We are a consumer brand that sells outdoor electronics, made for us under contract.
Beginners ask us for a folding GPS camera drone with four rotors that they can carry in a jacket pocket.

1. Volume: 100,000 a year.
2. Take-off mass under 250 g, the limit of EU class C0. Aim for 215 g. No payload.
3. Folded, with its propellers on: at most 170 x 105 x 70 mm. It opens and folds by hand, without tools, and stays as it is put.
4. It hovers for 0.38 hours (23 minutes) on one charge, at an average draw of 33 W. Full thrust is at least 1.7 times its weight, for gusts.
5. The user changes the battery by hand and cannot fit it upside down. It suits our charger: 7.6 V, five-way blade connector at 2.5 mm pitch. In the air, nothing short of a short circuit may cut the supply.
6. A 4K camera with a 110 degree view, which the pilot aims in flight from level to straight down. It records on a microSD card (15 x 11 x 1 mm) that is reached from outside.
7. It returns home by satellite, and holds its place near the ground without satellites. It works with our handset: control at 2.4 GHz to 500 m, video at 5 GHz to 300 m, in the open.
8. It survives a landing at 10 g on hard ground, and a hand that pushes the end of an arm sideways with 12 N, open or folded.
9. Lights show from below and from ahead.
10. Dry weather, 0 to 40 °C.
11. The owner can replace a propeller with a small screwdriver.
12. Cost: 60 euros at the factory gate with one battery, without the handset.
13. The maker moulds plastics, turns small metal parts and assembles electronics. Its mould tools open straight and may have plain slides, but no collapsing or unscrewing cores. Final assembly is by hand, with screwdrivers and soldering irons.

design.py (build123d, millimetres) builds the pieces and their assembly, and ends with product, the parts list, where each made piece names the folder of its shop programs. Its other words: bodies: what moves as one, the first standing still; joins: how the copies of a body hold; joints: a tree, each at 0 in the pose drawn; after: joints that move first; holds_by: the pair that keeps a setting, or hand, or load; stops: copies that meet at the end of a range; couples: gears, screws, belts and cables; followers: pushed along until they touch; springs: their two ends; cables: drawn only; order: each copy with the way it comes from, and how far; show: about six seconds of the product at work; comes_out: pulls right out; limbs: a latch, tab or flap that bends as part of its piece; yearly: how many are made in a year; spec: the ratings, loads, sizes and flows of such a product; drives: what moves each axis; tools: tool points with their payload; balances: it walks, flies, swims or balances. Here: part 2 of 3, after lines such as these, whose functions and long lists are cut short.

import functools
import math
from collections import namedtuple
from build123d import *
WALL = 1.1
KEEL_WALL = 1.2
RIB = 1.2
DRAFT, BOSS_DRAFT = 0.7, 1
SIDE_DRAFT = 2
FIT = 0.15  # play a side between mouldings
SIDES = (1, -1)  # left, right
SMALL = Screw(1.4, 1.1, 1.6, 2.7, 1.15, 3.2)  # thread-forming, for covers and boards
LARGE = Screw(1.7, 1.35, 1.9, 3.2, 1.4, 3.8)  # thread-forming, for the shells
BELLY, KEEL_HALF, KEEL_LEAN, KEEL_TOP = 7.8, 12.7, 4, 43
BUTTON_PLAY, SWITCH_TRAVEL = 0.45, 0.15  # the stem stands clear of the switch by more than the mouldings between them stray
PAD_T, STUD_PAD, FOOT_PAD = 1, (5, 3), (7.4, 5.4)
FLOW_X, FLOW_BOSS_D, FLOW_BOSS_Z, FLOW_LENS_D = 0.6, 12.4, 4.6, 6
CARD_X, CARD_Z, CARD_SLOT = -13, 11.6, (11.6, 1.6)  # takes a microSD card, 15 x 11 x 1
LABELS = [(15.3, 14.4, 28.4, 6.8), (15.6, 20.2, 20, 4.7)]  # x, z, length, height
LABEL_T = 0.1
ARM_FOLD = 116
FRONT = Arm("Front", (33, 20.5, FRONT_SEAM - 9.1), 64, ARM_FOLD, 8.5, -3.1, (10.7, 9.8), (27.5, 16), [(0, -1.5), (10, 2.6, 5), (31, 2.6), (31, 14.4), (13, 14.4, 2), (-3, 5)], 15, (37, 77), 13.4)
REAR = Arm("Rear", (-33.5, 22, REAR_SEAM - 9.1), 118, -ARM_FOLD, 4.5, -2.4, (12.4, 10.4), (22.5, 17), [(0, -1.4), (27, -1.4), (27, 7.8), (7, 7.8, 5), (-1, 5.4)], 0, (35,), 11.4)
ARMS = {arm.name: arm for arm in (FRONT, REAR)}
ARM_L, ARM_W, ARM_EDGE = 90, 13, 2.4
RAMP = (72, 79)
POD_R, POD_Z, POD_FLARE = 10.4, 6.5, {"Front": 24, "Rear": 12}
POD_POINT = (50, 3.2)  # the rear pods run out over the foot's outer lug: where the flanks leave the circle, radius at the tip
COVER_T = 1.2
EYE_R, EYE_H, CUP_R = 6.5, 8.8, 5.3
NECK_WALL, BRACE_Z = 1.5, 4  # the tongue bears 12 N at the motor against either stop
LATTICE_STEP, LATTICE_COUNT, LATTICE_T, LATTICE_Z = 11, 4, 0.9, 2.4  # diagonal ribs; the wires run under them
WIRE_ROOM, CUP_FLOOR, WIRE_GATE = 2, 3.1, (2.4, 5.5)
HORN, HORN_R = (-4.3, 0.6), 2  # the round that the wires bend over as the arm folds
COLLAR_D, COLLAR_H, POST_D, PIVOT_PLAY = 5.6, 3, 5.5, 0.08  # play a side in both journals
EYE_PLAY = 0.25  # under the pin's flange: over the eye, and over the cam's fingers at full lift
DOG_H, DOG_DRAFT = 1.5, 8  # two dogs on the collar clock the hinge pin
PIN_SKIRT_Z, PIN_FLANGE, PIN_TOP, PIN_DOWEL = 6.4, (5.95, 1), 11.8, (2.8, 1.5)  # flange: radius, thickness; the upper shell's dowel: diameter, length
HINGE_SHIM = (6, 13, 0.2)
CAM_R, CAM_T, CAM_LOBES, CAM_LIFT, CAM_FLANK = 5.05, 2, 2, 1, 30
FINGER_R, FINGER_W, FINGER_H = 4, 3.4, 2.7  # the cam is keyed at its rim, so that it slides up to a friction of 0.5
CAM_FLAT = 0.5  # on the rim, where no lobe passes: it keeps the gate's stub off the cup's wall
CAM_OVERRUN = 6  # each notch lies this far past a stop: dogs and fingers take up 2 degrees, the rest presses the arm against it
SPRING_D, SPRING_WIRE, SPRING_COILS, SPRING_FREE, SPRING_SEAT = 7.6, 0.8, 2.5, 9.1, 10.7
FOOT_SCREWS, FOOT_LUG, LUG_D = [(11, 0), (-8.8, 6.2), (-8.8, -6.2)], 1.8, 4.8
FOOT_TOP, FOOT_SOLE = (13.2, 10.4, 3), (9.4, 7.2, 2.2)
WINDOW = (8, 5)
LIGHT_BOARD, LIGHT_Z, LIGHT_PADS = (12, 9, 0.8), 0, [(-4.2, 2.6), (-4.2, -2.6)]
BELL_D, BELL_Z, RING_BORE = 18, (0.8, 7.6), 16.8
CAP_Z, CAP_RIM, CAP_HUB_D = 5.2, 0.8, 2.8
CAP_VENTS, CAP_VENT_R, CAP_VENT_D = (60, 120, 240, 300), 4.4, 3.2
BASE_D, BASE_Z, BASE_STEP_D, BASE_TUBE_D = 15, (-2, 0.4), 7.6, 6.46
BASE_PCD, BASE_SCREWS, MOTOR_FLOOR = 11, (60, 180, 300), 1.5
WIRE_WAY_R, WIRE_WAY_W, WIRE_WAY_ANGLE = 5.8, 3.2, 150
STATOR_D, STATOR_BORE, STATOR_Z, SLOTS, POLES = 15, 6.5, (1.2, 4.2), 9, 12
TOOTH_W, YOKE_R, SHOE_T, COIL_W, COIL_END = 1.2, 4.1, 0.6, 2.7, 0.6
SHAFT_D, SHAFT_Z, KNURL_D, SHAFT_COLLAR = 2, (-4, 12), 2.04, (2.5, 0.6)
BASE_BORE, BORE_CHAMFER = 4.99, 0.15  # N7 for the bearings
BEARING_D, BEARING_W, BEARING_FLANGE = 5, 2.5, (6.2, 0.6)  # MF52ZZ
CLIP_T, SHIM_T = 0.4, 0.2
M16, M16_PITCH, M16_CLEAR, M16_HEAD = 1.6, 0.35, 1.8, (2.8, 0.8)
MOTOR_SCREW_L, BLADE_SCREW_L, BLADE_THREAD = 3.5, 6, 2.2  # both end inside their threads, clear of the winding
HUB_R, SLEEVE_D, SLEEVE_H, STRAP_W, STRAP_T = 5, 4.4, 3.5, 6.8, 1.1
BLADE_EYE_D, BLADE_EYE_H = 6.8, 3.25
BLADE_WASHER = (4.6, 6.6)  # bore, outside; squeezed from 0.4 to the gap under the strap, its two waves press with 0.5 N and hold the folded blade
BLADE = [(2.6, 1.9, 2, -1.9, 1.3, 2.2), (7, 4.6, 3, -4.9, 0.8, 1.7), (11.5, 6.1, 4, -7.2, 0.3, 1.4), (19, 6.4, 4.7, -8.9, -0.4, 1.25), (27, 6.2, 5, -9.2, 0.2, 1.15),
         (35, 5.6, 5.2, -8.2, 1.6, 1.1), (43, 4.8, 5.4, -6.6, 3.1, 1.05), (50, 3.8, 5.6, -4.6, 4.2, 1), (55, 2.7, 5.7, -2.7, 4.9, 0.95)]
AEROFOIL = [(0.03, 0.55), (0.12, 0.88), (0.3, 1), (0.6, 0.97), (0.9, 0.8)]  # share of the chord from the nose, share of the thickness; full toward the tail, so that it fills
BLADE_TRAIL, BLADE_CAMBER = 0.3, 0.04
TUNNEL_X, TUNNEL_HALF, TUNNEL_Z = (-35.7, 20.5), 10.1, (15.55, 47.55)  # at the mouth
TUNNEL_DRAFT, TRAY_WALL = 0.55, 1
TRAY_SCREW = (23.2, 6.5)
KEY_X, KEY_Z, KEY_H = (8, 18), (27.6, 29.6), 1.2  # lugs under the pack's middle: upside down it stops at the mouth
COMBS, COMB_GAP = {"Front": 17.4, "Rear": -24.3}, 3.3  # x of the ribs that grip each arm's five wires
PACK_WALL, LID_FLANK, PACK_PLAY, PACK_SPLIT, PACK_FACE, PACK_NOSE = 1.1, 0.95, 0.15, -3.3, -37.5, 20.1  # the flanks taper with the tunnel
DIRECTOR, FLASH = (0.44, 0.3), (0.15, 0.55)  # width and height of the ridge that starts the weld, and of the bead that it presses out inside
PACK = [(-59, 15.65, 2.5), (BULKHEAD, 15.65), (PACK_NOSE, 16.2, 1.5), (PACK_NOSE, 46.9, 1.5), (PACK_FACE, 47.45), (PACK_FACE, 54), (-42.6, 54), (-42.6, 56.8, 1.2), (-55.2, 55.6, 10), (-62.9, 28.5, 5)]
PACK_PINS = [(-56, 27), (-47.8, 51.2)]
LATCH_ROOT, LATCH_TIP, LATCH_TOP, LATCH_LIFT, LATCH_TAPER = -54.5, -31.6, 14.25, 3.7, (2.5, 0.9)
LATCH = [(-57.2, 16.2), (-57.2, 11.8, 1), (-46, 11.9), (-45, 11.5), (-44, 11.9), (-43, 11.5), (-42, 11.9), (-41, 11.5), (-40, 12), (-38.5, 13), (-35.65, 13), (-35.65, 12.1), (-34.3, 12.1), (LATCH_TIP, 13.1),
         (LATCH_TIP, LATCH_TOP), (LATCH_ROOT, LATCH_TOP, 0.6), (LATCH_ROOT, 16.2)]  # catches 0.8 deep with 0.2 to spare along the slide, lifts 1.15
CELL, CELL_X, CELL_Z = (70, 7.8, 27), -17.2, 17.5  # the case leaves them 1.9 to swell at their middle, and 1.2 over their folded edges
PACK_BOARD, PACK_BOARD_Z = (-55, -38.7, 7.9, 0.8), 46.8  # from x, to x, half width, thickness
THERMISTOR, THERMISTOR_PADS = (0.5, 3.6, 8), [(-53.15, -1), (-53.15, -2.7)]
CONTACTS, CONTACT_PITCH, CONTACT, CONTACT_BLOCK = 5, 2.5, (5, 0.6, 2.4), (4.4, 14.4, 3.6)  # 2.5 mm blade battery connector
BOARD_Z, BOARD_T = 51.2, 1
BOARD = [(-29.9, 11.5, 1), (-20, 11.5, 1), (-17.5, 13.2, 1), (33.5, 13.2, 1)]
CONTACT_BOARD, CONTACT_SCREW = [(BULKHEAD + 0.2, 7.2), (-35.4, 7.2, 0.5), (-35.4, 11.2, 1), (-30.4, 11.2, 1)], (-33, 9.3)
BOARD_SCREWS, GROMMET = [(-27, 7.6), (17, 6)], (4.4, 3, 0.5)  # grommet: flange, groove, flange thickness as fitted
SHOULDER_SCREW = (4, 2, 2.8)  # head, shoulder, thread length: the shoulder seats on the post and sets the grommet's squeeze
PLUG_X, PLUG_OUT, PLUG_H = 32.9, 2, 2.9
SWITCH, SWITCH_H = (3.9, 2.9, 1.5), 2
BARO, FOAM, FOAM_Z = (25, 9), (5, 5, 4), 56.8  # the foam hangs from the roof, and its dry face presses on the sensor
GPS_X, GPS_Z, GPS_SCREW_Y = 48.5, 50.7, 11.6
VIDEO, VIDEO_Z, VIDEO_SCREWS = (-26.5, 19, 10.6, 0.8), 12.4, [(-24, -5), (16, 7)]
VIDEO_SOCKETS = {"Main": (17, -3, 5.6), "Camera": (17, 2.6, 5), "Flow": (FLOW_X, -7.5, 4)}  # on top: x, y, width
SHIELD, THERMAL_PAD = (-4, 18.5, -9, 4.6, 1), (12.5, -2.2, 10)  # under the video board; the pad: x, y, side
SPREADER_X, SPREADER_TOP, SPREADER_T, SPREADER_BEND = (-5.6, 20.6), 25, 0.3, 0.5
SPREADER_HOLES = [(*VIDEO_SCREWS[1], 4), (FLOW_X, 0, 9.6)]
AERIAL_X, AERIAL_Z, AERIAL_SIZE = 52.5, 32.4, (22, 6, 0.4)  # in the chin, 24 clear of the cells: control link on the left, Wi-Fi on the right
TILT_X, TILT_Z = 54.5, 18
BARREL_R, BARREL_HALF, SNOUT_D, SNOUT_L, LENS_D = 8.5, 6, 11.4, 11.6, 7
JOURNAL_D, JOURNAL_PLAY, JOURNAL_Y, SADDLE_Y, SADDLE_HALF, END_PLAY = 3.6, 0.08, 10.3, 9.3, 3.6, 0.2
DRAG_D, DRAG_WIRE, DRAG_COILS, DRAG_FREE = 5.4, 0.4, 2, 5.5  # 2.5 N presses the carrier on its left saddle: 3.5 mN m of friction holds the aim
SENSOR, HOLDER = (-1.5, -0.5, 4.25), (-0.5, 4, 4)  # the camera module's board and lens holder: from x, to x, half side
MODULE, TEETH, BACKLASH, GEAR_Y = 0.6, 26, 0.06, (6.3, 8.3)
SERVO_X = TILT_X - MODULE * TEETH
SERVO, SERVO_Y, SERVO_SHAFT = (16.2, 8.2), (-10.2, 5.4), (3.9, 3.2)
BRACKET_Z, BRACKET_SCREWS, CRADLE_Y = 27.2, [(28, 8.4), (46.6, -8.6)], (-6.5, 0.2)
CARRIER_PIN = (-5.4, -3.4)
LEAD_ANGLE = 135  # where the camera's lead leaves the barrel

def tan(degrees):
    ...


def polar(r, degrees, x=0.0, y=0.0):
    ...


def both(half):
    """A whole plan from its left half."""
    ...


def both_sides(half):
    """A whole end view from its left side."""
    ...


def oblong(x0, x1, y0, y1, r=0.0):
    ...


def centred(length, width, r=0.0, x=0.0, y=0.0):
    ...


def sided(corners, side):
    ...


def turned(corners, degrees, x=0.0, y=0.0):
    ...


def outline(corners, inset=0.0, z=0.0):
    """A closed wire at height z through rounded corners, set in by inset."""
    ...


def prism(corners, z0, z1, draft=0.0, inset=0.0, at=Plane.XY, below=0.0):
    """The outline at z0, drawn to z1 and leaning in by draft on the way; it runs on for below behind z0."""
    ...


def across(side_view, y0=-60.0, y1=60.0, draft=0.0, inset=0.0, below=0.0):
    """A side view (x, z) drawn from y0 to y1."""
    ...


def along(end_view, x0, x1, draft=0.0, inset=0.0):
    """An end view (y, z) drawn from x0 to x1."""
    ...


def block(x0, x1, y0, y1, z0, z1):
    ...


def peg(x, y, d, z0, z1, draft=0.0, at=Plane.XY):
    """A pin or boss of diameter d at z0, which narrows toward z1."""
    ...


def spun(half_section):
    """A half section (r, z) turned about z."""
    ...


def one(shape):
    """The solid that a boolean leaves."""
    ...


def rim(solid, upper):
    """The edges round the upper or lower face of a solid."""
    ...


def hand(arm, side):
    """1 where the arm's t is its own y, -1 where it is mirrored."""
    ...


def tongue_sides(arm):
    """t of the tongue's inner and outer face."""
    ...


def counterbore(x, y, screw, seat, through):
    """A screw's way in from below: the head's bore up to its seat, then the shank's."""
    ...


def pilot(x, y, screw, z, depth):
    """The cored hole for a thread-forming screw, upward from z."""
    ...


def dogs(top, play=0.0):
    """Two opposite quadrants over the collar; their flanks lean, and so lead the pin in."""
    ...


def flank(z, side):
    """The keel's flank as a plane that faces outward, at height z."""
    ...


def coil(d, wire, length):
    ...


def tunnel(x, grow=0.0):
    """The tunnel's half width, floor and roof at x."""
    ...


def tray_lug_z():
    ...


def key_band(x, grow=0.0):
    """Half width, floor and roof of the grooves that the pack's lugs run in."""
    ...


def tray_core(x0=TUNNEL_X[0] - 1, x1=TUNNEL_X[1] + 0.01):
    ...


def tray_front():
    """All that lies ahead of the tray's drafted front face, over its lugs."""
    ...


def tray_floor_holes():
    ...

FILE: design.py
@functools.cache
def make_battery_tray():
    middle, post_top = sum(TUNNEL_Z) / 2, BOARD_Z - GROMMET[2]

    def section(x):
        (half, z0, z1), (key, low, _) = tunnel(x, TRAY_WALL), key_band(x, TRAY_WALL)
        return both_sides([(half, z0, 1.4), (half + 0.12, low), (key, low), (key + 0.06, middle), (half + 0.16, middle + 0.7), (half, z1, 1.4)])

    with BuildPart() as tray:
        add(Solid.make_loft([Plane.YZ * outline(section(x), z=x) for x in TUNNEL_X], True))
        x0 = TUNNEL_X[0]
        add([across([(x0 - 1, 13), (x0 + 0.18, 13), (x0, middle), (x0 + 0.18, 50), (x0 - 1, 50)]), tray_front()], mode=Mode.SUBTRACT)
        for side in SIDES:  # board posts, wire combs and screw lugs
            add([*(peg(x, side * y, SMALL.boss + 0.6, post_top, TUNNEL_Z[1] - 1, -1) for x, y in BOARD_SCREWS), peg(CONTACT_SCREW[0], side * CONTACT_SCREW[1], SMALL.boss, BOARD_Z, TUNNEL_Z[1] - 1, -1)])
            add([prism(centred(0.9, 1.4, x=x + way * (COMB_GAP + 1) / 2, y=side * (tunnel(x, TRAY_WALL)[0] + 0.25)), 45, middle - 0.1, -0.55) for x in COMBS.values() for way in SIDES])
            add(prism(sided([(TUNNEL_X[1] - 1, 4.4), (TRAY_SCREW[0] + 2.1, 4.4, 2), (TRAY_SCREW[0] + 2.1, 8.6, 2), (TUNNEL_X[1] - 1, 8.6)], side), tray_lug_z(), tray_lug_z() + TRAY_WALL))
            add([*(peg(x, side * y, SMALL.pilot, post_top, TUNNEL_Z[1] - 2) for x, y in BOARD_SCREWS), peg(CONTACT_SCREW[0], side * CONTACT_SCREW[1], SMALL.pilot + 0.04, BOARD_Z, TUNNEL_Z[1] - 2, DRAFT),
                 peg(TRAY_SCREW[0], side * TRAY_SCREW[1], SMALL.clear, 13, 18)], mode=Mode.SUBTRACT)
        add([tray_core(), *tray_floor_holes()], mode=Mode.SUBTRACT)
        add(prism(oblong(x0 - 1, -30, -CONTACT_BLOCK[1] / 2 - 0.3, CONTACT_BLOCK[1] / 2 + 0.3), 46, 52, -DRAFT), mode=Mode.SUBTRACT)  # room for the contact block
    return tray.part


def socket_window():
    half = CONTACT_BLOCK[1] / 2 + 0.1
    return block(PACK_FACE - 2, PACK_FACE + 1, -half, half, BOARD_Z - CONTACT_BLOCK[2] - 0.05, BOARD_Z + 0.1)


def pack_flank(x):
    return tunnel(x)[0] - PACK_PLAY


def pack_body(side, inset=0.0, below=0.0):
    """The pack from its weld seam to one flank."""
    wedge = prism(both([(x, pack_flank(x) - min(inset, PACK_WALL if side > 0 else LID_FLANK)) for x in (-70, 30)]), 0, 70)
    return one(across(PACK, PACK_SPLIT, side * 12, DRAFT, inset, below) & wedge)


def pack_half(side):
    inside = lambda x: side * (pack_flank(x) - PACK_WALL / 2)
    with BuildPart() as half:
        add(pack_body(side))
        add([pack_body(side, PACK_WALL, 1), socket_window()], mode=Mode.SUBTRACT)
        # the protection board's slot, its stop against the force of plugging in, the bosses that locate the halves, and the key lug
        for z in (PACK_BOARD_Z - RIB - 0.1, PACK_BOARD_Z + PACK_BOARD[3] + 0.1):
            add(block(-51, -46, inside(-46), side * (PACK_BOARD[2] - 0.6), z, z + RIB))
        add(across(oblong(-56.8, PACK_BOARD[0] - 0.05, PACK_BOARD_Z - 0.3, PACK_BOARD_Z + PACK_BOARD[3] + 0.2), side * 5, inside(-55), -0.55))
        add([peg(x, z, 3.7, -PACK_SPLIT, -inside(x), -0.55, Plane.XZ) for x, z in PACK_PINS])
        (x0, x1), out = KEY_X, lambda x: pack_flank(x) + KEY_H
        add(prism(sided([(x0, pack_flank(x0) - 0.3), (x0 + 1, out(x0 + 1)), (x1, out(x1)), (x1 + 0.1, pack_flank(x1) - 0.3)], side), *KEY_Z))
    return half.part


def energy_director():
    """The ridge on the lid's rim; the weld sinks it into the case's."""
    wide, high = DIRECTOR
    outside, inside = (across(PACK, PACK_SPLIT, PACK_SPLIT + high, way * 30, (PACK_WALL - way * wide) / 2) for way in SIDES)
    return one(outside - inside - socket_window())


def latch_tapers():
    """The latch's nose narrows to find its window."""
    (run, rise), half = LATCH_TAPER, -PACK_SPLIT
    return [prism(sided([(LATCH_TIP - 2 * run, half + rise), (LATCH_TIP + run, half + rise), (LATCH_TIP + run, half - 2 * rise)], side), 11, LATCH_TOP + 0.5) for side in SIDES]


@functools.cache
def case_blank():
    """The case as moulded, with a flat rim."""
    with BuildPart() as case:
        add(pack_half(1))
        add(across(LATCH, PACK_SPLIT, -PACK_SPLIT, 0.55).cut(*latch_tapers()))
        add(across(turned(centred(8.6, PACK_WALL), -45, -56.7, 19.2), PACK_SPLIT, pack_flank(-55) - PACK_WALL / 2, -0.55))  # a strut over the latch's root
        add([peg(x, z, 1.5, -PACK_SPLIT, -PACK_SPLIT - 4.4, at=Plane.XZ) for x, z in PACK_PINS], mode=Mode.SUBTRACT)
    return case.part


@functools.cache
def make_battery_case():
    with BuildPart() as case:
        add(case_blank())
        add(energy_director(), mode=Mode.SUBTRACT)
        bead = across(PACK, PACK_SPLIT, PACK_SPLIT + FLASH[1], inset=PACK_WALL - 0.1) - across(PACK, PACK_SPLIT - 1, 0, inset=PACK_WALL + FLASH[0])
        add(bead - block(PACK_FACE - 2, PACK_FACE + 1.5, -9, 9, PACK_BOARD_Z - 0.6, BOARD_Z + 0.1))
    return case.part


@functools.cache
def make_battery_lid():
    with BuildPart() as lid:
        add([pack_half(-1), energy_director()])
        x = PACK_NOSE - PACK_WALL
        for z in (20, 43):  # tongues that locate the nose
            add([across(oblong(x - 1.15, x + 0.4, z - 1.5, z + 1.5), PACK_SPLIT, PACK_WALL / 2 - pack_flank(x), -0.55), across(oblong(x - 1.15, x - FLASH[0], z - 1.5, z + 1.5), PACK_SPLIT, PACK_SPLIT + 1.5, 1)])
        add([peg(x, z, 1.4, -PACK_SPLIT + 0.5, -PACK_SPLIT - 2, 3, Plane.XZ) for x, z in PACK_PINS])
    return lid.part


@functools.cache
def make_cell():
    with BuildPart() as cell:
        Box(*CELL, align=(Align.CENTER, Align.CENTER, Align.MIN))
        fillet(cell.edges().filter_by(Axis.X), 1.5)
    return cell.part


def make_thermistor():
    with BuildPart() as film:
        Box(*THERMISTOR, align=(Align.MAX, Align.CENTER, Align.MIN))
    return film.part


def contact_places():
    return [(k - (CONTACTS - 1) / 2) * CONTACT_PITCH for k in range(CONTACTS)]


@functools.cache
def make_contact_block():
    length, width, height = CONTACT_BLOCK
    with BuildPart() as housing:  # the mating face at x = 0, the board at z = 0
        Box(length, width, height, align=(Align.MIN, Align.CENTER, Align.MAX))
        with Locations(*[(0, y, -height / 2) for y in contact_places()]):
            Box(length - 1, *CONTACT[1:], align=(Align.MIN, Align.CENTER, Align.CENTER), mode=Mode.SUBTRACT)
    return housing.part


@functools.cache
def make_contact_blade():
    length, thick, height = CONTACT
    with BuildPart() as blade:
        add(across([(-length, -height / 2, 0.8), (CONTACT_BLOCK[0] - 1, -height / 2), (CONTACT_BLOCK[0] - 1, height / 2), (-length, height / 2, 0.8)], -thick / 2, thick / 2))
    return blade.part


@functools.cache
def make_battery_socket():
    _, width, height = CONTACT_BLOCK
    with BuildPart() as socket:  # the mating face at x = 0, the board at z = 0
        Box(7, width, height, align=(Align.MAX, Align.CENTER, Align.MIN))
        with Locations(*[(0, y, height / 2) for y in contact_places()]):
            Box(CONTACT[0] + 0.6, CONTACT[1], CONTACT[2] + 0.4, align=(Align.MAX, Align.CENTER, Align.CENTER), mode=Mode.SUBTRACT)
    return socket.part


# ================================================================ arms
def pod_plan(arm, outside=True):
    """The pod, flaring out of the arm. It is round, but for the point on a rear pod's outside."""
    neck, flare, (leave, tip) = ARM_W / 2 - 0.4, POD_FLARE[arm.name], POD_POINT
    s = -(POD_R - neck * math.cos(math.radians(flare))) / math.sin(math.radians(flare))
    corner = lambda a, b, r: (*polar(POD_R / math.cos(math.radians(a - b) / 2), (a + b) / 2), r)
    leave, tip = (leave, tip) if outside and arm is REAR else ((90 + flare) / 3, POD_R)
    return turned(both([(s - 6, neck), (s, neck, 14), corner(90 + flare, leave, POD_R), corner(leave, -leave, tip)]), 0, ARM_L, arm.offset)


def bar_plan(arm, wide=0.0):
    """The arm between its slanted root step and the pod."""
    half, (inner, outer) = ARM_W / 2 + wide, arm.step
    slant = (inner - outer) / ARM_W * wide
    return [(inner + slant, arm.offset - half), (ARM_L - 7.5, arm.offset - half), (ARM_L - 7.5, arm.offset + half), (outer - slant, arm.offset + half, 0.7 * (not wide))]


@functools.cache
def arm_bar(name, inset=0.0):
    arm = ARMS[name]
    seam, (root_top, far_top) = arm.bottom + COVER_T, arm.top
    half = lambda z: ARM_W / 2 - (z - seam) * tan(SIDE_DRAFT)
    section = lambda top: [(arm.offset - half(-9), -9), (arm.offset + half(-9), -9), (arm.offset + half(top), top, ARM_EDGE), (arm.offset - half(top), top, ARM_EDGE)]
    end_top = root_top + (far_top - root_top) * (ARM_L - 10) / (RAMP[0] - 10)
    bar = Solid.make_loft([Plane.YZ * outline(section(top), inset, s) for s, top in ((10, root_top), (ARM_L, end_top))], True)
    ramp = across([(0, -12), (ARM_L, -12), (ARM_L, POD_Z - 0.4), (RAMP[1] + 1, POD_Z - 0.4), (RAMP[0] - 8, far_top + 8 * (far_top - POD_Z) / (RAMP[1] - RAMP[0])), (0, far_top + 12)], inset=inset)
    return one(bar & ramp & prism(bar_plan(arm, 2), seam, 16, 1, inset * 1.25, below=2 * bool(inset)))


def tongue_room(arm):
    # the hollow in the tongue, with a brace across it where the stops bear
    room = prism([(s + 4 * (s > 25), t, *r) for s, t, *r in arm.tongue], 0, EYE_H - NECK_WALL, DRAFT, NECK_WALL, below=5)
    return one(room.cut(peg(0, 0, 2 * EYE_R, -6, 12, -DRAFT), prism(centred(RIB, 50, x=arm.brace), BRACE_Z, EYE_H, -BOSS_DRAFT)))


def wire_gate(arm):
    """The wires' way under the eye; it opens wide where they leave."""
    (near, far), (u, v) = WIRE_GATE, HORN
    return prism(turned([(EYE_R + 2, near), (EYE_R + 2, far), (-EYE_R - 1, far), (-EYE_R - 1, v + 0.3), (u, v + 0.3), (u, near)], arm.wire_angle), -1, WIRE_ROOM)


def arm_ribs(arm):
    # diagonals stiffen the channel against twist; at the root, gussets carry the tongue's roof and walls on into the bar
    first, (inner, outer), reach = arm.screws[0] - LATTICE_STEP / 2, tongue_sides(arm), ARM_W / 2 - 0.6
    root = lambda t: arm.step[0] + (arm.step[1] - arm.step[0]) * ((t - arm.offset) / ARM_W + 0.5) + 0.7
    slant = math.degrees(math.atan2(2 * reach, LATTICE_STEP))
    ribs = [prism(turned(centred(math.hypot(LATTICE_STEP, 2 * reach), LATTICE_T), slant * (-1) ** (k + 1), first + (k + 0.5) * LATTICE_STEP, arm.offset), LATTICE_Z, 14, -0.55) for k in range(LATTICE_COUNT)]
    gussets = [((inner + outer) / 2, RIB, EYE_H - NECK_WALL, EYE_H - 0.3, arm.screws[0])]
    if arm is REAR:
        gussets += [(outer - NECK_WALL / 2, NECK_WALL - 0.1, 0.1, LATTICE_Z + 0.2, first + 3), (inner + NECK_WALL / 2 - 0.1, NECK_WALL, 0.1, 6, first + 3)]
    for t, thick, z0, z1, end in gussets:
        ribs.append(prism(oblong(root(t), end, t - thick / 2, t + thick / 2), 0, 14, -0.55) & across([(root(t) - 1, z0), (root(t) + 2, z0), (end + 0.1, z1), (end + 0.1, 15), (root(t) - 1, 15)]))
    return [rib & arm_bar(arm.name, 0.5) for rib in ribs]


def cam_ridge(clear=0.0):
    """One lobe of the detent, along x on z = 0."""
    crest, run = 0.15, 1 / tan(CAM_FLANK)
    return along([(-crest - (CAM_LIFT + 0.2) * run, -0.2), (crest + (CAM_LIFT + 0.2) * run, -0.2), (max(crest - clear * run, 0.02), CAM_LIFT + clear), (-max(crest - clear * run, 0.02), CAM_LIFT + clear)], 1, CUP_R + 0.4)


def arm_top_holes(arm):
    """What enters an arm from above: the detent's cup, the pivot's bore and the motor's seat."""
    cup = peg(0, 0, 2 * CUP_R, CUP_FLOOR, EYE_H + 1, -DRAFT).cut(*(Pos(0, 0, CUP_FLOOR) * Rot(0, 0, k * 360 / CAM_LOBES) * cam_ridge() for k in range(CAM_LOBES)))
    seat_z = POD_Z + BASE_Z[0]
    under = seat_z - MOTOR_FLOOR - 0.2
    motor = Pos(ARM_L, arm.offset) * Rot(0, 0, WIRE_WAY_ANGLE)
    seat = [peg(0, 0, BASE_D + 2 * FIT, seat_z, POD_Z + 1, -3), peg(0, 0, BEARING_FLANGE[0] + 0.4, seat_z + 1, under),
            *(peg(*polar(BASE_PCD / 2, a), M16_CLEAR, seat_z + 1, under) for a in BASE_SCREWS), prism(centred(3, WIRE_WAY_W + 0.2, 1, WIRE_WAY_R), seat_z + 1, under)]
    return [one(cup + peg(0, 0, COLLAR_D + 2 * PIVOT_PLAY + 0.04, -0.1, EYE_H)), motor * one(seat[0].fuse(*seat[1:]))]


def cover_screws(arm):
    """s and t of each cover screw, and the z at which cup and boss meet."""
    return [(s, arm.offset, arm.bottom + SMALL.head_h + 1.15) for s in arm.screws]


def foot_screws(arm):
    return [(ARM_L + s, arm.offset + t, arm.bottom + COVER_T) for s, t in FOOT_SCREWS] * (arm is REAR)


def arm_skin(arm, inset=0.0):
    seam = arm.bottom + COVER_T
    pod = prism(pod_plan(arm), seam, POD_Z - inset, 1, inset, below=2 * bool(inset))
    return [arm_bar(arm.name, inset), pod if inset else pod.fillet(0.6, rim(pod, True)), prism(arm.tongue, 0, EYE_H - inset, DRAFT, inset), peg(0, 0, 2 * (EYE_R - inset), 0, EYE_H - inset, DRAFT)]


@functools.cache
def arm_shell(name):
    arm = ARMS[name]
    with BuildPart() as shell:
        add(arm_skin(arm))
        pod_room = prism(pod_plan(arm, outside=False), arm.bottom + COVER_T, POD_Z + BASE_Z[0] - MOTOR_FLOOR, 1, WALL, below=1)
        add([arm_bar(name, WALL), tongue_room(arm), pod_room, peg(0, 0, 2 * CUP_R, -1, WIRE_ROOM), wire_gate(arm)], mode=Mode.SUBTRACT)
        add([*arm_ribs(arm), peg(*turned([HORN], arm.wire_angle)[0], 2 * HORN_R, 0, WIRE_ROOM + 0.3)])
        # screw bosses
        add([*(peg(s, t, SMALL.boss - 0.1, z, 14, -DRAFT) & arm_bar(name, 0.5) for s, t, z in cover_screws(arm)), *(peg(s, t, SMALL.boss + 0.3, z, POD_Z - 1.4, -BOSS_DRAFT) for s, t, z in foot_screws(arm))])
        add([*arm_top_holes(arm), *(pilot(s, t, SMALL, z, 4.4) for s, t, z in cover_screws(arm) + foot_screws(arm))], mode=Mode.SUBTRACT)
    return shell.part


def window_plan(arm=None):
    return centred(*WINDOW, WINDOW[1] / 2 - 0.1, *((ARM_L, arm.offset) if arm else (0, 0)))


def cover_holes(arm):
    """What enters a cover from below."""
    z = arm.bottom
    return [prism(window_plan(arm), z + COVER_T, z - 1, -3, below=0.2),
            *(counterbore(s, t, SMALL, top - 1, top + 0.2) for s, t, top in cover_screws(arm)), *(peg(s, t, SMALL.clear, z - 1, top + 0.2) for s, t, top in foot_screws(arm))]


def tail_plan(arm, top):
    """The tongue's hollow, drawn down from top."""
    return prism(arm.tongue, top, -6, inset=NECK_WALL + FIT) - peg(0, 0, 2 * (EYE_R + 5), -7, 2)


def root_step(arm, shift, z0, z1):
    """What lies outboard of the bar's slanted root, shifted along the arm."""
    return prism(turned(bar_plan(arm, 2), 0, shift, 0), z0, z1, 1)


def cover_tail(arm):
    """The plate that closes the tongue from below, and the riser that carries it."""
    foot, (inner, outer) = arm.bottom + 0.5, tongue_sides(arm)
    root = lambda t: arm.step[0] + (arm.step[1] - arm.step[0]) * ((t - arm.offset) / ARM_W + 0.5)
    riser = root_step(arm, -0.1, 0, foot) & block(root(outer - NECK_WALL - FIT) + 0.7, 60, -20, 30, -7, 0)
    return one(tail_plan(arm, WALL) - root_step(arm, 2, 2, foot) - block(root(inner + NECK_WALL + FIT) + 1.1, 60, -20, 30, -7, 2) - (block(0, 60, -20, 30, -7, 0) - riser))


@functools.cache
def arm_cover(name):
    arm = ARMS[name]
    seam, lip = arm.bottom + COVER_T, ARM_W / 2 - WALL - FIT
    with BuildPart() as cover:
        add([prism(bar_plan(arm), seam, arm.bottom, 12), prism(pod_plan(arm), seam, arm.bottom, 12), cover_tail(arm)])
        # lips, screw cups and the light board's ledges
        add([block(arm.step[0] + 9, RAMP[0] + 2, arm.offset + side * lip, arm.offset + side * (lip - RIB), seam - 0.2, seam + 1.2) for side in SIDES])
        add([peg(s, t, SMALL.head + 2.2, z, seam - 0.2) for s, t, z in cover_screws(arm)])
        add([block(ARM_L - 4, ARM_L + 4, arm.offset + side * (LIGHT_BOARD[1] / 2 - WALL), arm.offset + side * (LIGHT_BOARD[1] / 2 + 0.2), seam - 0.2, LIGHT_Z) for side in SIDES])
        add(cover_holes(arm), mode=Mode.SUBTRACT)
    return cover.part


def handed(shape, arm, side):
    with BuildPart() as piece:
        add(shape)
        if hand(arm, side) < 0:
            mirror(about=Plane.XZ, mode=Mode.REPLACE)
    return piece.part


def make_front_left_arm():
    return handed(arm_shell("Front"), FRONT, 1)


def make_front_right_arm():
    return handed(arm_shell("Front"), FRONT, -1)


def make_rear_left_arm():
    return handed(arm_shell("Rear"), REAR, 1)


def make_rear_right_arm():
    return handed(arm_shell("Rear"), REAR, -1)


def make_front_left_cover():
    return handed(arm_cover("Front"), FRONT, 1)


def make_front_right_cover():
    return handed(arm_cover("Front"), FRONT, -1)


def make_rear_left_cover():
    return handed(arm_cover("Rear"), REAR, 1)


def make_rear_right_cover():
    return handed(arm_cover("Rear"), REAR, -1)


def foot_height():
    return REAR.pivot[2] + REAR.bottom - PAD_T


def foot_body(inset=0.0):
    sections = [outline(centred(*size), inset, z) for size, z in ((FOOT_TOP, 0), (FOOT_SOLE, -foot_height() + inset))]
    return Solid.make_loft(sections, True)


def foot_holes():
    return [one(peg(s, t, SMALL.head + 0.15, -1, -FOOT_LUG - 0.5) + peg(s, t, SMALL.clear, -1.5, 0)) for s, t in FOOT_SCREWS]


@functools.cache
def make_foot():
    with BuildPart() as foot:  # z = 0 against the arm's cover
        add(foot_body())
        fillet(foot.edges().group_by(Axis.Z)[0], 0.6)
        with BuildSketch():
            for lug in FOOT_SCREWS:
                SlotArc(Edge.make_line((lug[0] / 4, lug[1] / 4), lug), LUG_D)
        extrude(amount=-FOOT_LUG)
        add([foot_body(WALL), *foot_holes()], mode=Mode.SUBTRACT)
    return foot.part


@functools.cache
def make_light_lens():
    with BuildPart() as lens:  # z = 0 on the cover's inner face
        add(prism(window_plan(), 0, -COVER_T, inset=0.1))
        chamfer(lens.edges().group_by(Axis.Z)[0], 0.2)
        add(prism(window_plan(), 0, 1, inset=-0.8))
    return lens.part


def pad(length, width, thick, radius):
    with BuildPart() as piece:
        with BuildSketch():
            RectangleRounded(length, width, radius)
        extrude(amount=thick)
    return piece.part


@functools.cache
def make_foot_pad():
    return pad(*FOOT_PAD, PAD_T, 1.8)


@functools.cache
def make_stud_pad():
    return pad(*STUD_PAD, PAD_T, 1)


def make_barometer_foam():
    return pad(*FOAM, 0.5)


def make_importer_label():
    return pad(*LABELS[0][2:], LABEL_T, 0.6)


def make_serial_label():
    return pad(*LABELS[1][2:], LABEL_T, 0.8)


def cam_bore(z0, z1):
    return peg(0, 0, POST_D + 0.3, z0, z1)


@functools.cache
def make_detent_cam():
    with BuildPart() as cam:
        Cylinder(CAM_R, CAM_T, align=(Align.CENTER, Align.CENTER, Align.MIN))
        chamfer(cam.edges().group_by(Axis.Z)[0], 0.2)
        for stop in SIDES:
            with PolarLocations(0, CAM_LOBES, stop * (ARM_FOLD / 2 + CAM_OVERRUN)):
                add(cam_ridge(0.08), mode=Mode.SUBTRACT)
        add([cam_bore(-1, CAM_T + 1), block(-CAM_R, CAM_R, CAM_R - CAM_FLAT, CUP_R, -1, CAM_T + 1)], mode=Mode.SUBTRACT)
        half, top = FINGER_W / 2, CAM_T + FINGER_H
        add(spun(oblong(FINGER_R, CAM_R, CAM_T, top)) & along(both_sides([(half, CAM_T), (half, top - 0.7), (half - 0.6, top)]), -CUP_R, CUP_R))
    return cam.part


def pin_dowel_hole():
    d, length = PIN_DOWEL
    return spun([(0, PIN_TOP - length - 0.2), (d / 2 + 0.05, PIN_TOP - length - 0.2), (d / 2 + 0.05, PIN_TOP - 0.3), (d / 2 + 0.35, PIN_TOP), (0, PIN_TOP)])

@functools.cache
def make_hinge_pin():
    # it shuts the spring in, journals the eye's top and keeps the arm on the lower shell
    under, (flange, thick), r = EYE_H + EYE_PLAY, PIN_FLANGE, CUP_R + (EYE_H - CUP_FLOOR) * tan(DRAFT) - PIVOT_PLAY
    slot = FINGER_W / 2 + 0.05
    with BuildPart() as pin:
        add(spun([(0, COLLAR_H), (POST_D / 2 - 0.3, COLLAR_H), (POST_D / 2, COLLAR_H + 0.3), (POST_D / 2 + 0.08, SPRING_SEAT), (FINGER_R - 0.06, SPRING_SEAT), (FINGER_R, PIN_SKIRT_Z),
                  (r - 0.3, PIN_SKIRT_Z), (r - 0.025, PIN_SKIRT_Z + 0.3), (r, under), (flange, under), (flange - 0.02, under + thick), (r - 0.1, under + thick), (r - 0.12, PIN_TOP - 0.55), (POST_D / 2, PIN_TOP), (0, PIN_TOP)]))
        for side in SIDES:
            add(along(both_sides([(slot + 0.4, PIN_SKIRT_Z - 0.1), (slot + 0.02, PIN_SKIRT_Z + 0.3), (slot, under)]), side * (POST_D / 2 + 0.4), side * EYE_R), mode=Mode.SUBTRACT)
        for dog in dogs(COLLAR_H + DOG_H + 0.1, 0.02):
            add(dog, mode=Mode.SUBTRACT)
        add([pilot(0, 0, LARGE, COLLAR_H, PIN_TOP - COLLAR_H), pin_dowel_hole()], mode=Mode.SUBTRACT)
    return pin.part


@functools.cache
def make_hinge_shim():
    bore, d, thick = HINGE_SHIM
    with BuildPart() as shim:
        add(spun(oblong(bore / 2, d / 2, 0, thick)))
    return shim.part


def cam_z():
    """The cam stands part way up the lobes' flanks when the arm is at a stop."""
    return CUP_FLOOR + CAM_R * math.radians(CAM_OVERRUN) * tan(CAM_FLANK)


def spring_length():
    return SPRING_SEAT - cam_z() - CAM_T


@functools.cache
def make_detent_spring():  # ends closed and ground
    return coil(SPRING_D, SPRING_WIRE, spring_length())


# ================================================================ motor
def base_profile():
    """Half section (r, z) from the bore round the outside."""
    (z0, z1), bore = BASE_Z, BASE_BORE / 2
    return [(bore, z0 + BORE_CHAMFER), (bore + BORE_CHAMFER, z0), (BASE_D / 2 - 0.2, z0), (BASE_D / 2, z0 + 0.2), (BASE_D / 2, z1), (BASE_STEP_D / 2, z1), (BASE_STEP_D / 2, STATOR_Z[0]),
            (BASE_TUBE_D / 2, STATOR_Z[0]), (BASE_TUBE_D / 2, STATOR_Z[1] - 0.2), (BASE_TUBE_D / 2 - 0.2, STATOR_Z[1]), (bore + BORE_CHAMFER, STATOR_Z[1]), (bore, STATOR_Z[1] - BORE_CHAMFER)]


@functools.cache
def make_motor_base():
    with BuildPart() as base:
        with BuildSketch(Plane.XZ):
            Polygon(*base_profile(), align=None)
        revolve(axis=Axis.Z)
        with BuildSketch(Plane.XY.offset(BASE_Z[0])):
            with Locations(*[polar(BASE_PCD / 2, a) for a in BASE_SCREWS]):
                Circle(M16 / 2)
            with Locations((WIRE_WAY_R + 2, 0)):
                SlotCenterToCenter(4, WIRE_WAY_W)
        extrude(amount=BASE_Z[1] - BASE_Z[0], mode=Mode.SUBTRACT)
    return base.part


def cap_profile():
    top, hub_z, spigot = BELL_Z[1], STATOR_Z[1] + BEARING_FLANGE[1], RING_BORE / 2 - 0.02
    return [(SHAFT_D / 2, hub_z), (CAP_HUB_D / 2, hub_z), (CAP_HUB_D / 2 + 0.2, CAP_Z), (spigot - 0.2, CAP_Z), (spigot, CAP_Z + 0.2), (spigot, top - CAP_RIM),
            (BELL_D / 2, top - CAP_RIM), (BELL_D / 2, top - 0.3), (BELL_D / 2 - 0.3, top), (SHAFT_D / 2 + BORE_CHAMFER, top), (SHAFT_D / 2, top - BORE_CHAMFER)]


@functools.cache
def make_bell_cap():
    with BuildPart() as cap:
        with BuildSketch(Plane.XZ):
            Polygon(*cap_profile(), align=None)
        revolve(axis=Axis.Z)
        with BuildSketch(Plane.XY.offset(CAP_Z)):
            with GridLocations(2 * HUB_R, 0, 2, 1):
                Circle(M16 / 2)
            with Locations(*[polar(CAP_VENT_R, a) for a in CAP_VENTS]):
                Circle(CAP_VENT_D / 2)
        extrude(amount=BELL_Z[1] - CAP_Z, mode=Mode.SUBTRACT)
    return cap.part


@functools.cache
def make_flux_ring():
    with BuildPart() as ring:
        with BuildSketch(Plane.XY.offset(BELL_Z[0])):
            Circle(BELL_D / 2)
            Circle(RING_BORE / 2, mode=Mode.SUBTRACT)
        extrude(amount=BELL_Z[1] - CAP_RIM - BELL_Z[0])
    return ring.part


@functools.cache
def make_magnet():  # one ring with all its poles, pushed up against the cap
    with BuildPart() as magnet:
        add(spun(oblong(STATOR_D / 2 + 0.15, RING_BORE / 2 - 0.02, STATOR_Z[0], CAP_Z)))
    return magnet.part


@functools.cache
def make_stator_core():
    with BuildPart() as core:
        with BuildSketch(Plane.XY.offset(STATOR_Z[0])):
            Circle(STATOR_D / 2)
            Circle(STATOR_D / 2 - SHOE_T, mode=Mode.SUBTRACT)
            with PolarLocations(STATOR_D / 2, SLOTS, 180 / SLOTS):
                Rectangle(2, 1, mode=Mode.SUBTRACT)
            Circle(YOKE_R)
            with PolarLocations(5.5, SLOTS):
                Rectangle(3.4, TOOTH_W)
            Circle(STATOR_BORE / 2, mode=Mode.SUBTRACT)
        extrude(amount=STATOR_Z[1] - STATOR_Z[0])
    return core.part


@functools.cache
def make_stator_winding():
    z0, z1 = STATOR_Z
    coil = along(oblong(-COIL_W / 2, COIL_W / 2, z0 - COIL_END, z1 + COIL_END, 0.9), YOKE_R + 0.1, 6.7) - block(0, 9, -TOOTH_W / 2, TOOTH_W / 2, z0, z1)
    with BuildPart() as winding:
        with PolarLocations(0, SLOTS):
            add(coil)
        add(spun(oblong(YOKE_R - 0.1, YOKE_R + 0.6, z0 - COIL_END + 0.1, z0 - 0.1)))  # the crossovers from coil to coil
    return winding.part


def groove_z():
    """The upper flank of the shaft's clip groove."""
    return BASE_Z[0] - BEARING_FLANGE[1] - SHIM_T


@functools.cache
def make_motor_shaft():
    (z0, z1), r = SHAFT_Z, SHAFT_D / 2
    with BuildPart() as shaft:
        add(spun([(0, z0), (r - 0.2, z0), (r, z0 + 0.2), (r, groove_z() - CLIP_T - 0.02), (0.75, groove_z() - CLIP_T - 0.02), (0.75, groove_z() + 0.03), (r, groove_z() + 0.03), (r, z1 - 0.2), (r - 0.2, z1), (0, z1)]))
        add(peg(0, 0, KNURL_D, CAP_Z, BELL_Z[1] - 0.2))  # the knurled seat of the cap
        add(peg(0, 0, SHAFT_COLLAR[0], BELL_Z[1], BELL_Z[1] + SHAFT_COLLAR[1]))  # stops on the cap, and so sets the end float
    return shaft.part


@functools.cache
def make_bearing_outer_ring():  # z = 0 under the flange
    d, t = BEARING_FLANGE
    with BuildPart() as ring:
        add(spun([(1.55, t - BEARING_W), (BEARING_D / 2, t - BEARING_W), (BEARING_D / 2, 0), (d / 2, 0), (d / 2, t), (2.1, t), (2.1, t - 0.15), (1.55, t - 0.15)]))
    return ring.part


@functools.cache
def make_bearing_inner_ring():
    with BuildPart() as ring:
        add(spun(oblong(SHAFT_D / 2, 1.5, BEARING_FLANGE[1] - BEARING_W, BEARING_FLANGE[1])))
    return ring.part


@functools.cache
def make_shaft_shim():
    with BuildPart() as shim:
        add(spun(oblong(SHAFT_D / 2 + 0.05, 1.6, 0, SHIM_T)))
    return shim.part


@functools.cache
def make_shaft_clip():  # DIN 6799 for a groove of 1.5
    with BuildPart() as clip:
        with BuildSketch():
            Circle(2)
            Circle(0.75, mode=Mode.SUBTRACT)
            Polygon((0, -0.64), (0.6, -0.64), (2.1, -0.9), (2.1, 0.9), (0.6, 0.64), (0, 0.64), align=None, mode=Mode.SUBTRACT)
        extrude(amount=CLIP_T)
    return clip.part


# ================================================================ propeller: z from the top of the bell; a blade runs along x from its pivot
def blade_lines(row):
    """Leading edge, crown and trailing edge of a section's middle line, and its thickness."""
    r, lead_y, lead_z, trail_y, trail_z, thick = row
    lead, trail = Vector(r, lead_y, lead_z), Vector(r, trail_y, trail_z)
    return lead, (lead + trail) / 2 + Vector(0, 0, BLADE_CAMBER * (lead_y - trail_y) * (r > BLADE_EYE_D / 2)), trail, thick


def blade_section(row):
    """An aerofoil about the middle line: a round nose and a thin trailing edge."""
    lead, crown, trail, thick = blade_lines(row)
    middle = Edge.make_three_point_arc(lead, crown, trail) if row is not BLADE[0] else Edge.make_line(lead, trail)
    stations = [(0, 0), *((u, share * thick) for u, share in AEROFOIL), (1, max(BLADE_TRAIL, thick - 1.1))]
    skins = [Edge.make_spline([middle @ u + Vector(0, 0, way * t / 2) for u, t in stations], parameters=[math.sqrt(u) for u, _ in stations]) for way in SIDES]
    return Wire([skins[0], Edge.make_line(skins[0] @ 1, skins[1] @ 1), skins[1].reversed()])


def blade(sense):
    with BuildPart() as piece:
        add(Solid.make_loft([blade_section(row) for row in BLADE]))
        add(peg(0, 0, BLADE_EYE_D, 0, BLADE_EYE_H, 0.55))
        add(peg(0, 0, SLEEVE_D + 0.25, 0, BLADE_EYE_H, -0.55), mode=Mode.SUBTRACT)
        if sense < 0:
            mirror(about=Plane.XZ, mode=Mode.REPLACE)
    return piece.part


@functools.cache
def make_blade_a():  # turns anticlockwise
    return blade(1)


@functools.cache
def make_blade_b():  # turns clockwise
    return blade(-1)


def blade_screw_z():
    return BLADE_SCREW_L - BLADE_THREAD


def strap_holes():
    top = SLEEVE_H + STRAP_T
    return [peg(0, 0, SHAFT_D + 0.1, SLEEVE_H, top + 1), *(one(peg(k * HUB_R, 0, M16_HEAD[0] + 0.15, blade_screw_z(), top + 1) + peg(k * HUB_R, 0, M16_CLEAR, 0, top, -0.55)) for k in SIDES)]


@functools.cache
def make_hub_strap():
    half, end = STRAP_W / 2, HUB_R + STRAP_W / 2
    waisted = [(end, half, half - 0.4), (HUB_R - 1.6, half, 4), (0, half - 0.5, 6), (-HUB_R + 1.6, half, 4), (-end, half, half - 0.4)]
    with BuildPart() as strap:
        add(prism(both(waisted), SLEEVE_H, SLEEVE_H + STRAP_T))
        chamfer(strap.edges().group_by(Axis.Z)[-1], 0.2)
        add([peg(k * HUB_R, 0, SLEEVE_D, SLEEVE_H, 0, 0.55) for k in SIDES])
        add(strap_holes(), mode=Mode.SUBTRACT)
    return strap.part


@functools.cache
def make_blade_washer():  # drawn as squeezed
    bore, d = BLADE_WASHER
    with BuildPart() as washer:
        add(spun(oblong(bore / 2, d / 2, 0, SLEEVE_H - BLADE_EYE_H)))
    return washer.part


# ================================================================ camera: the carrier about its tilt axis, looking along x
def gear_outline(turn=0.0, inset=0.0):
    """Involute teeth of 20 degrees, in (x, z)."""
    pitch, alpha = MODULE * TEETH / 2, math.radians(20)
    base = pitch * math.cos(alpha)
    involute = lambda r: math.tan(math.acos(min(base / r, 1))) - math.acos(min(base / r, 1))
    half = lambda r: math.degrees((math.pi * MODULE / 2 - BACKLASH / 2 - 2 * inset) / (2 * pitch) + involute(pitch) - involute(r))
    root, tip, edges = pitch - 1.25 * MODULE - inset, pitch + MODULE - inset, []
    for k in range(TEETH):
        a = turn + k * 360 / TEETH
        point = lambda r, way, at=a: polar(r, at + way * half(r))
        edges += [Edge.make_three_point_arc(point(root, -1), point(pitch, -1), point(tip, -1)), Edge.make_line(point(tip, -1), point(tip, 1)),
                  Edge.make_three_point_arc(point(tip, 1), point(pitch, 1), point(root, 1)), Edge.make_line(point(root, 1), point(root, -1, a + 360 / TEETH))]
    return Plane.XZ * Face(Wire(edges))


def on_y(x, z, d, y0, y1, draft=0.0):
    return peg(x, z, d, -y0, -y1, draft, Plane.XZ)


def journal_bore():
    return on_y(TILT_X, TILT_Z, JOURNAL_D + JOURNAL_PLAY, -SADDLE_Y - 1, SADDLE_Y + 1)


def saddle_face():
    return SADDLE_Y - RIB / 2 - 0.03


def drag_length():
    return saddle_face() - BARREL_HALF


def make_camera_spring():
    return coil(DRAG_D, DRAG_WIRE, drag_length())


def module_ribs(side, y):
    # they hold the camera module level, and stop it both ways along its axis
    x0, x1, half = HOLDER
    return [*(across(oblong(x0 + 0.4, x1 - 1, way * (half + 0.03), way * (half + 1.05)), side * 2.6, y, -0.55) for way in SIDES),
            across(oblong(SENSOR[0] - 1.1, SENSOR[0] - 0.05, -1.5, 1.5), side * 2.6, y, -0.55), across(oblong(x1 + 0.05, x1 + 1.1, -1.5, 1.5), side * (LENS_D / 2 + 0.1), y, -0.55)]


def servo_box():
    """x from and to of the servo's case."""
    return SERVO_X + SERVO[1] / 2 - SERVO[0], SERVO_X + SERVO[1] / 2


def lens_bore():
    """The seat of the lens barrel, and the hood before it."""
    r = LENS_D / 2 + 0.05
    return Rot(0, 90, 0) * spun([(0, 5), (r, 5), (r, SNOUT_L - 1.3), (r + 1.1, SNOUT_L - 0.5), (r + 1.15, SNOUT_L + 1), (0, SNOUT_L + 1)])


def lead_slot():
    return Rot(0, -LEAD_ANGLE, 0) * block(BARREL_R - 2, BARREL_R + 1, -2.4, 2.4, -0.5, 0.5)


def carrier_boss(y):  # locates the halves
    return on_y(*CARRIER_PIN, 3.2, 0, y, -1.5)


def carrier_half(side):
    with BuildPart() as half:
        add(on_y(0, 0, 2 * BARREL_R, 0, side * BARREL_HALF, 1))
        add(Rot(0, 90, 0) * spun([(0, 3), (SNOUT_D / 2, 3), (SNOUT_D / 2, SNOUT_L - 0.1, 0.5), (0, SNOUT_L + 0.1)]) & block(0, 20, 0, side * 9, -9, 9))
        add([on_y(0, 0, 2 * (BARREL_R - WALL), 0, side * (BARREL_HALF - WALL), 1.5), lens_bore(), lead_slot()], mode=Mode.SUBTRACT)
        add(carrier_boss(side * (BARREL_HALF - 0.5)))
        add(on_y(0, 0, JOURNAL_D, side * JOURNAL_Y, side * (BARREL_HALF - 0.5)))
    return half.part


@functools.cache
def make_carrier_left():
    with BuildPart() as half:
        add(carrier_half(1))
        add(Solid.make_loft([gear_outline(inset=inset).outer_wire().translate((0, y, 0)) for y, inset in ((BARREL_HALF, 0), (GEAR_Y[1], 0.024))], True))
        add(on_y(0, 0, JOURNAL_D + 2, GEAR_Y[1], saddle_face()))
        add([on_y(0, 0, 11.6, BARREL_HALF - WALL - 0.1, GEAR_Y[1] - WALL, 2) - carrier_boss(GEAR_Y[1]), on_y(*CARRIER_PIN, 1.4, 0, 2.6)], mode=Mode.SUBTRACT)
        add(module_ribs(1, GEAR_Y[1] - WALL + 0.3))
    return half.part


@functools.cache
def make_carrier_right():
    with BuildPart() as half:
        add(carrier_half(-1))
        add([on_y(0, 0, DRAG_D - 2 * DRAG_WIRE - 0.2, -BARREL_HALF, END_PLAY - saddle_face()), on_y(*CARRIER_PIN, 1.3, -0.5, 1.6, 3), *module_ribs(-1, 0.5 - BARREL_HALF)])
        add(on_y(0, 0, JOURNAL_D - 1.2, -BARREL_HALF + WALL + 0.1, -SADDLE_Y + 1.9, 2), mode=Mode.SUBTRACT)
    return half.part


def servo_spline(y0, y1, tight=0.0):
    d, flats = (size - tight for size in SERVO_SHAFT)
    return one(on_y(0, 0, d, y0, y1) & block(-3, 3, y0, y1, -flats / 2, flats / 2))


@functools.cache
def make_servo_pinion():
    with BuildPart() as pinion:  # about the servo's shaft
        add(Solid.extrude(gear_outline(180 / TEETH).translate((0, GEAR_Y[0], 0)), (0, GEAR_Y[1] - GEAR_Y[0], 0)))
        add(on_y(0, 0, 11.6, GEAR_Y[1], GEAR_Y[0] + 1.1) - on_y(0, 0, 6.2, GEAR_Y[1] + 1, GEAR_Y[0]), mode=Mode.SUBTRACT)
        add(servo_spline(*GEAR_Y, 0.06), mode=Mode.SUBTRACT)
    return pinion.part


@functools.cache
def make_servo_case():
    x0, x1 = (x - SERVO_X for x in servo_box())
    with BuildPart() as case:  # about its shaft
        add(across(oblong(x0, x1, -SERVO[1] / 2, SERVO[1] / 2, 0.6), SERVO_Y[0], SERVO_Y[1] - 2))
        add([on_y(0, 0, SERVO[1] - 0.2, 0, SERVO_Y[1]), on_y(-4.6, 0, 4.4, 0, SERVO_Y[1])])
        add(block(x0 - 2.2, x1 + 2.2, CRADLE_Y[1] + 0.75, CRADLE_Y[1] + 1.75, -3.4, 3.4))
        add([on_y(x, 0, 1.3, 0, 4) for x in (x0 - 1.2, x1 + 1.2)] + [on_y(0, 0, SERVO_SHAFT[0] + 0.1, SERVO_Y[1] - 3, SERVO_Y[1])], mode=Mode.SUBTRACT)
    return case.part


@functools.cache
def make_servo_output():
    with BuildPart() as output:
        add([on_y(0, 0, SERVO_SHAFT[0], SERVO_Y[1] - 3, GEAR_Y[0]), servo_spline(GEAR_Y[0], GEAR_Y[1])])
        chamfer(output.edges().group_by(Axis.Y)[-1], 0.3)
    return output.part


@functools.cache
def make_camera_bracket():  # holds down the servo and closes the camera's saddles
    x0, x1, top = servo_box()[0] - 1.2, TILT_X + SADDLE_HALF + 0.2, BRACKET_Z + WALL
    with BuildPart() as bracket:
        add(prism(both([(x0, 10.8, 1.5), (x1, 10.8, 0.5), (x1, BARREL_HALF + 0.6, 0.5), (TILT_X - BARREL_R - 1, BARREL_HALF + 0.6 - 0.3, 1)]), BRACKET_Z, top))
        for side in SIDES:
            add(prism(centred(2 * SADDLE_HALF, RIB, x=TILT_X, y=side * SADDLE_Y), TILT_Z, BRACKET_Z + 0.1, -0.55))
        add(prism(centred(4, RIB, x=SERVO_X, y=GEAR_Y[1] + 2 * FIT + RIB / 2), TILT_Z - 1, BRACKET_Z + 0.1, -0.55))  # keeps the pinion on its shaft
        add(prism(oblong(x0 + 1.6, x0 + 5.6, SERVO_Y[1] - 2 + FIT, SERVO_Y[1] - 2 + FIT + RIB), TILT_Z + 1.5, BRACKET_Z + 0.1, -0.55))  # keeps the servo's lugs against the cradle
        add([prism(oblong(x0 + 2.5, servo_box()[1] - 1, y - RIB / 2, y + RIB / 2), TILT_Z + SERVO[1] / 2, BRACKET_Z + 0.1, -0.55) for y in CRADLE_Y])
        add([journal_bore(), *(peg(x, y, SMALL.clear, BRACKET_Z - 1, top + 1) for x, y in BRACKET_SCREWS)], mode=Mode.SUBTRACT)
    return bracket.part


@functools.cache
def make_camera_module():
    with BuildPart() as module:
        add([*(block(x0, x1, -half, half, -half, half) for x0, x1, half in (SENSOR, HOLDER)), peg(0, 0, LENS_D, HOLDER[1], SNOUT_L - 1.2, at=Plane.YZ)])
        add(peg(0, 0, 5, SNOUT_L - 1.2, SNOUT_L - 1.8, 55, Plane.YZ), mode=Mode.SUBTRACT)
    return module.part


# ================================================================ boards and bought electrics
def board(plan, thick, holes=()):
    with BuildPart() as piece:
        add(prism(plan, 0, thick))
        if holes:
            add([peg(x, y, d, 0, thick) for x, y, d in holes], mode=Mode.SUBTRACT)
    return piece.part


@functools.cache
def make_main_board():
    return board(both(BOARD), BOARD_T, [(x, side * y, GROMMET[1]) for x, y in BOARD_SCREWS for side in SIDES])


@functools.cache
def make_contact_board():
    return board(both(CONTACT_BOARD), BOARD_T, [(CONTACT_SCREW[0], side * CONTACT_SCREW[1], SMALL.clear) for side in SIDES])


@functools.cache
def make_light_board():
    return board(centred(*LIGHT_BOARD[:2], 1), LIGHT_BOARD[2])


@functools.cache
def make_battery_board():
    x0, x1, half, thick = PACK_BOARD
    return board(oblong(x0, x1, -half, half, 1), thick)


@functools.cache
def make_grommet():
    flange, groove, t = GROMMET
    with BuildPart() as grommet:  # z = 0 under the board
        bore = SHOULDER_SCREW[1] / 2
        add(spun([(bore, -t), (flange / 2, -t), (flange / 2, 0), (groove / 2, 0), (groove / 2, BOARD_T), (flange / 2, BOARD_T), (flange / 2, BOARD_T + t), (bore, BOARD_T + t)]))
    return grommet.part


def plug(pins):
    """A side-entry JST SH header with its plug in; the mouth at x = 0, the board at z = 0."""
    with BuildPart() as piece:
        Box(4.25, pins + 2, PLUG_H, align=(Align.MAX, Align.CENTER, Align.MIN))
        with Locations((0, 0, PLUG_H / 2)):
            Box(PLUG_OUT, pins + 1, 2, align=(Align.MIN, Align.CENTER, Align.CENTER))
    return piece.part


@functools.cache
def make_switch_body():
    with BuildPart() as body:
        Box(*SWITCH, align=(Align.CENTER, Align.CENTER, Align.MIN))
        add(peg(0, 0, 1.9, SWITCH[2], SWITCH[2] - 0.8), mode=Mode.SUBTRACT)
    return body.part


@functools.cache
def make_switch_plunger():
    with BuildPart() as plunger:
        add(peg(0, 0, 1.8, SWITCH[2] - 0.8 + SWITCH_TRAVEL, SWITCH_H))
    return plunger.part


@functools.cache
def make_satellite_board():
    with BuildPart() as module:
        add(board(centred(20, 27, 1.5), 0.8, [(0, side * GPS_SCREW_Y, SMALL.clear) for side in SIDES]))
        add([block(-4, 8, -7, 7, -2, 0), block(-9.5, -6.5, -4, 4, -2.9, 0)])  # receiver's can, socket
    return module.part


@functools.cache
def make_satellite_patch():
    with BuildPart() as patch:
        add(prism(centred(18, 18, 2), 0, 4))
        add(peg(1.5, 0, 2, 4, 4.3, 30))
    return patch.part


@functools.cache
def make_video_board():
    x0, x1, half, thick = VIDEO
    with BuildPart() as module:
        add(board(oblong(x0, x1, -half, half, 1), thick, [(x, y, SMALL.clear) for x, y in VIDEO_SCREWS]))
        add(block(CARD_X - 6.5, CARD_X + 6.5, -3, half, -1.5, 0))  # push-push card holder
        add([prism(centred(*(3, wide)[::-1 if name == "Flow" else 1], 0, x, y), thick, thick + 1.2) for name, (x, y, wide) in VIDEO_SOCKETS.items()])
        add(block(CARD_X - 5.6, CARD_X + 5.6, -2, half, -1.3, -0.25), mode=Mode.SUBTRACT)
    return module.part


@functools.cache
def make_video_shield():
    with BuildPart() as can:
        add(block(*SHIELD[:4], -SHIELD[4], 0))
    return can.part


def spreader_half():
    """Where the spreader's floor ends and its bends begin."""
    r = SPREADER_BEND + SPREADER_T
    return flank(BELLY + KEEL_WALL + r, 1).origin.Y - (KEEL_WALL + r + 0.03) / math.cos(math.radians(KEEL_LEAN))


def spreader_flange():
    return SPREADER_TOP - BELLY - KEEL_WALL - SPREADER_BEND - SPREADER_T


@functools.cache
def make_heat_spreader():
    # it lines the keel, so that belly and flanks shed the video module's heat
    half, r, bend = spreader_half(), SPREADER_BEND + SPREADER_T, 90 - KEEL_LEAN
    corner = half + r * tan(bend / 2)
    tip = polar(r * tan(bend / 2) + spreader_flange(), bend, corner, 0)
    inner_corner, inner_tip = half + SPREADER_BEND * tan(bend / 2), polar(SPREADER_T, bend + 90, *tip)
    side = [(corner, 0, r), tip, inner_tip, (inner_corner, SPREADER_T, SPREADER_BEND)]
    with BuildPart() as spreader:  # z = 0 on the belly's floor
        add(along(both_sides(side), *SPREADER_X))
        add([peg(x, y, d, -1, 1) for x, y, d in SPREADER_HOLES], mode=Mode.SUBTRACT)
    return spreader.part


def make_thermal_pad():  # drawn as squeezed
    return pad(THERMAL_PAD[2], THERMAL_PAD[2], VIDEO_Z - SHIELD[4] - BELLY - KEEL_WALL - SPREADER_T, 0.5)


@functools.cache
def make_flow_camera():
    with BuildPart() as module:  # z = 0 on the boss's floor
        add([prism(centred(7, 7, 1.5), 0, 3.6), peg(0, 0, FLOW_LENS_D - 0.4, 0, -0.8)])
        add(peg(0, 0, 3.4, -0.8, -0.4, 60), mode=Mode.SUBTRACT)
    return module.part


@functools.cache
def make_eye_light():
    with BuildPart() as led:
        add(spun([(0, 0), (1.9, 0), (1.9, 1), (1.5, 1), (1.5, 5.16, 1.45), (0, 5.16)]))
        add([block(side * 1, side * 1.5, -0.25, 0.25, -4, 0) for side in SIDES])
    return led.part


@functools.cache
def make_aerial():
    with BuildPart() as aerial:
        Box(*AERIAL_SIZE, align=(Align.CENTER, Align.CENTER, Align.MIN))
    return aerial.part


def cross_screw(d, length, head, head_h, point):
    """A pan head screw with a cross recess; the shank points to -z."""
    with BuildPart() as screw:
        add(spun([(0, -length), (d / 2 - point * 0.5 if point > 0.3 else d / 2 - point, -length), (d / 2, -length + point), (d / 2, 0), (head / 2, 0), (head / 2, head_h, head_h * 0.45), (0, head_h)]))
        with Locations((0, 0, head_h)):
            for turn in (0, 90):
                Box(head * 0.58, head * 0.13, head_h * 0.65, rotation=(0, 0, turn), align=(Align.CENTER, Align.CENTER, Align.MAX), mode=Mode.SUBTRACT)
    return screw.part


def shoulder_screw():
    (head, shoulder, thread), grip = SHOULDER_SCREW, BOARD_T + 2 * GROMMET[2]
    with BuildPart() as screw:
        add([cross_screw(SMALL.d, grip + thread, head, 0.8, 0.25), peg(0, 0, shoulder, 0, -grip)])
    return screw.part
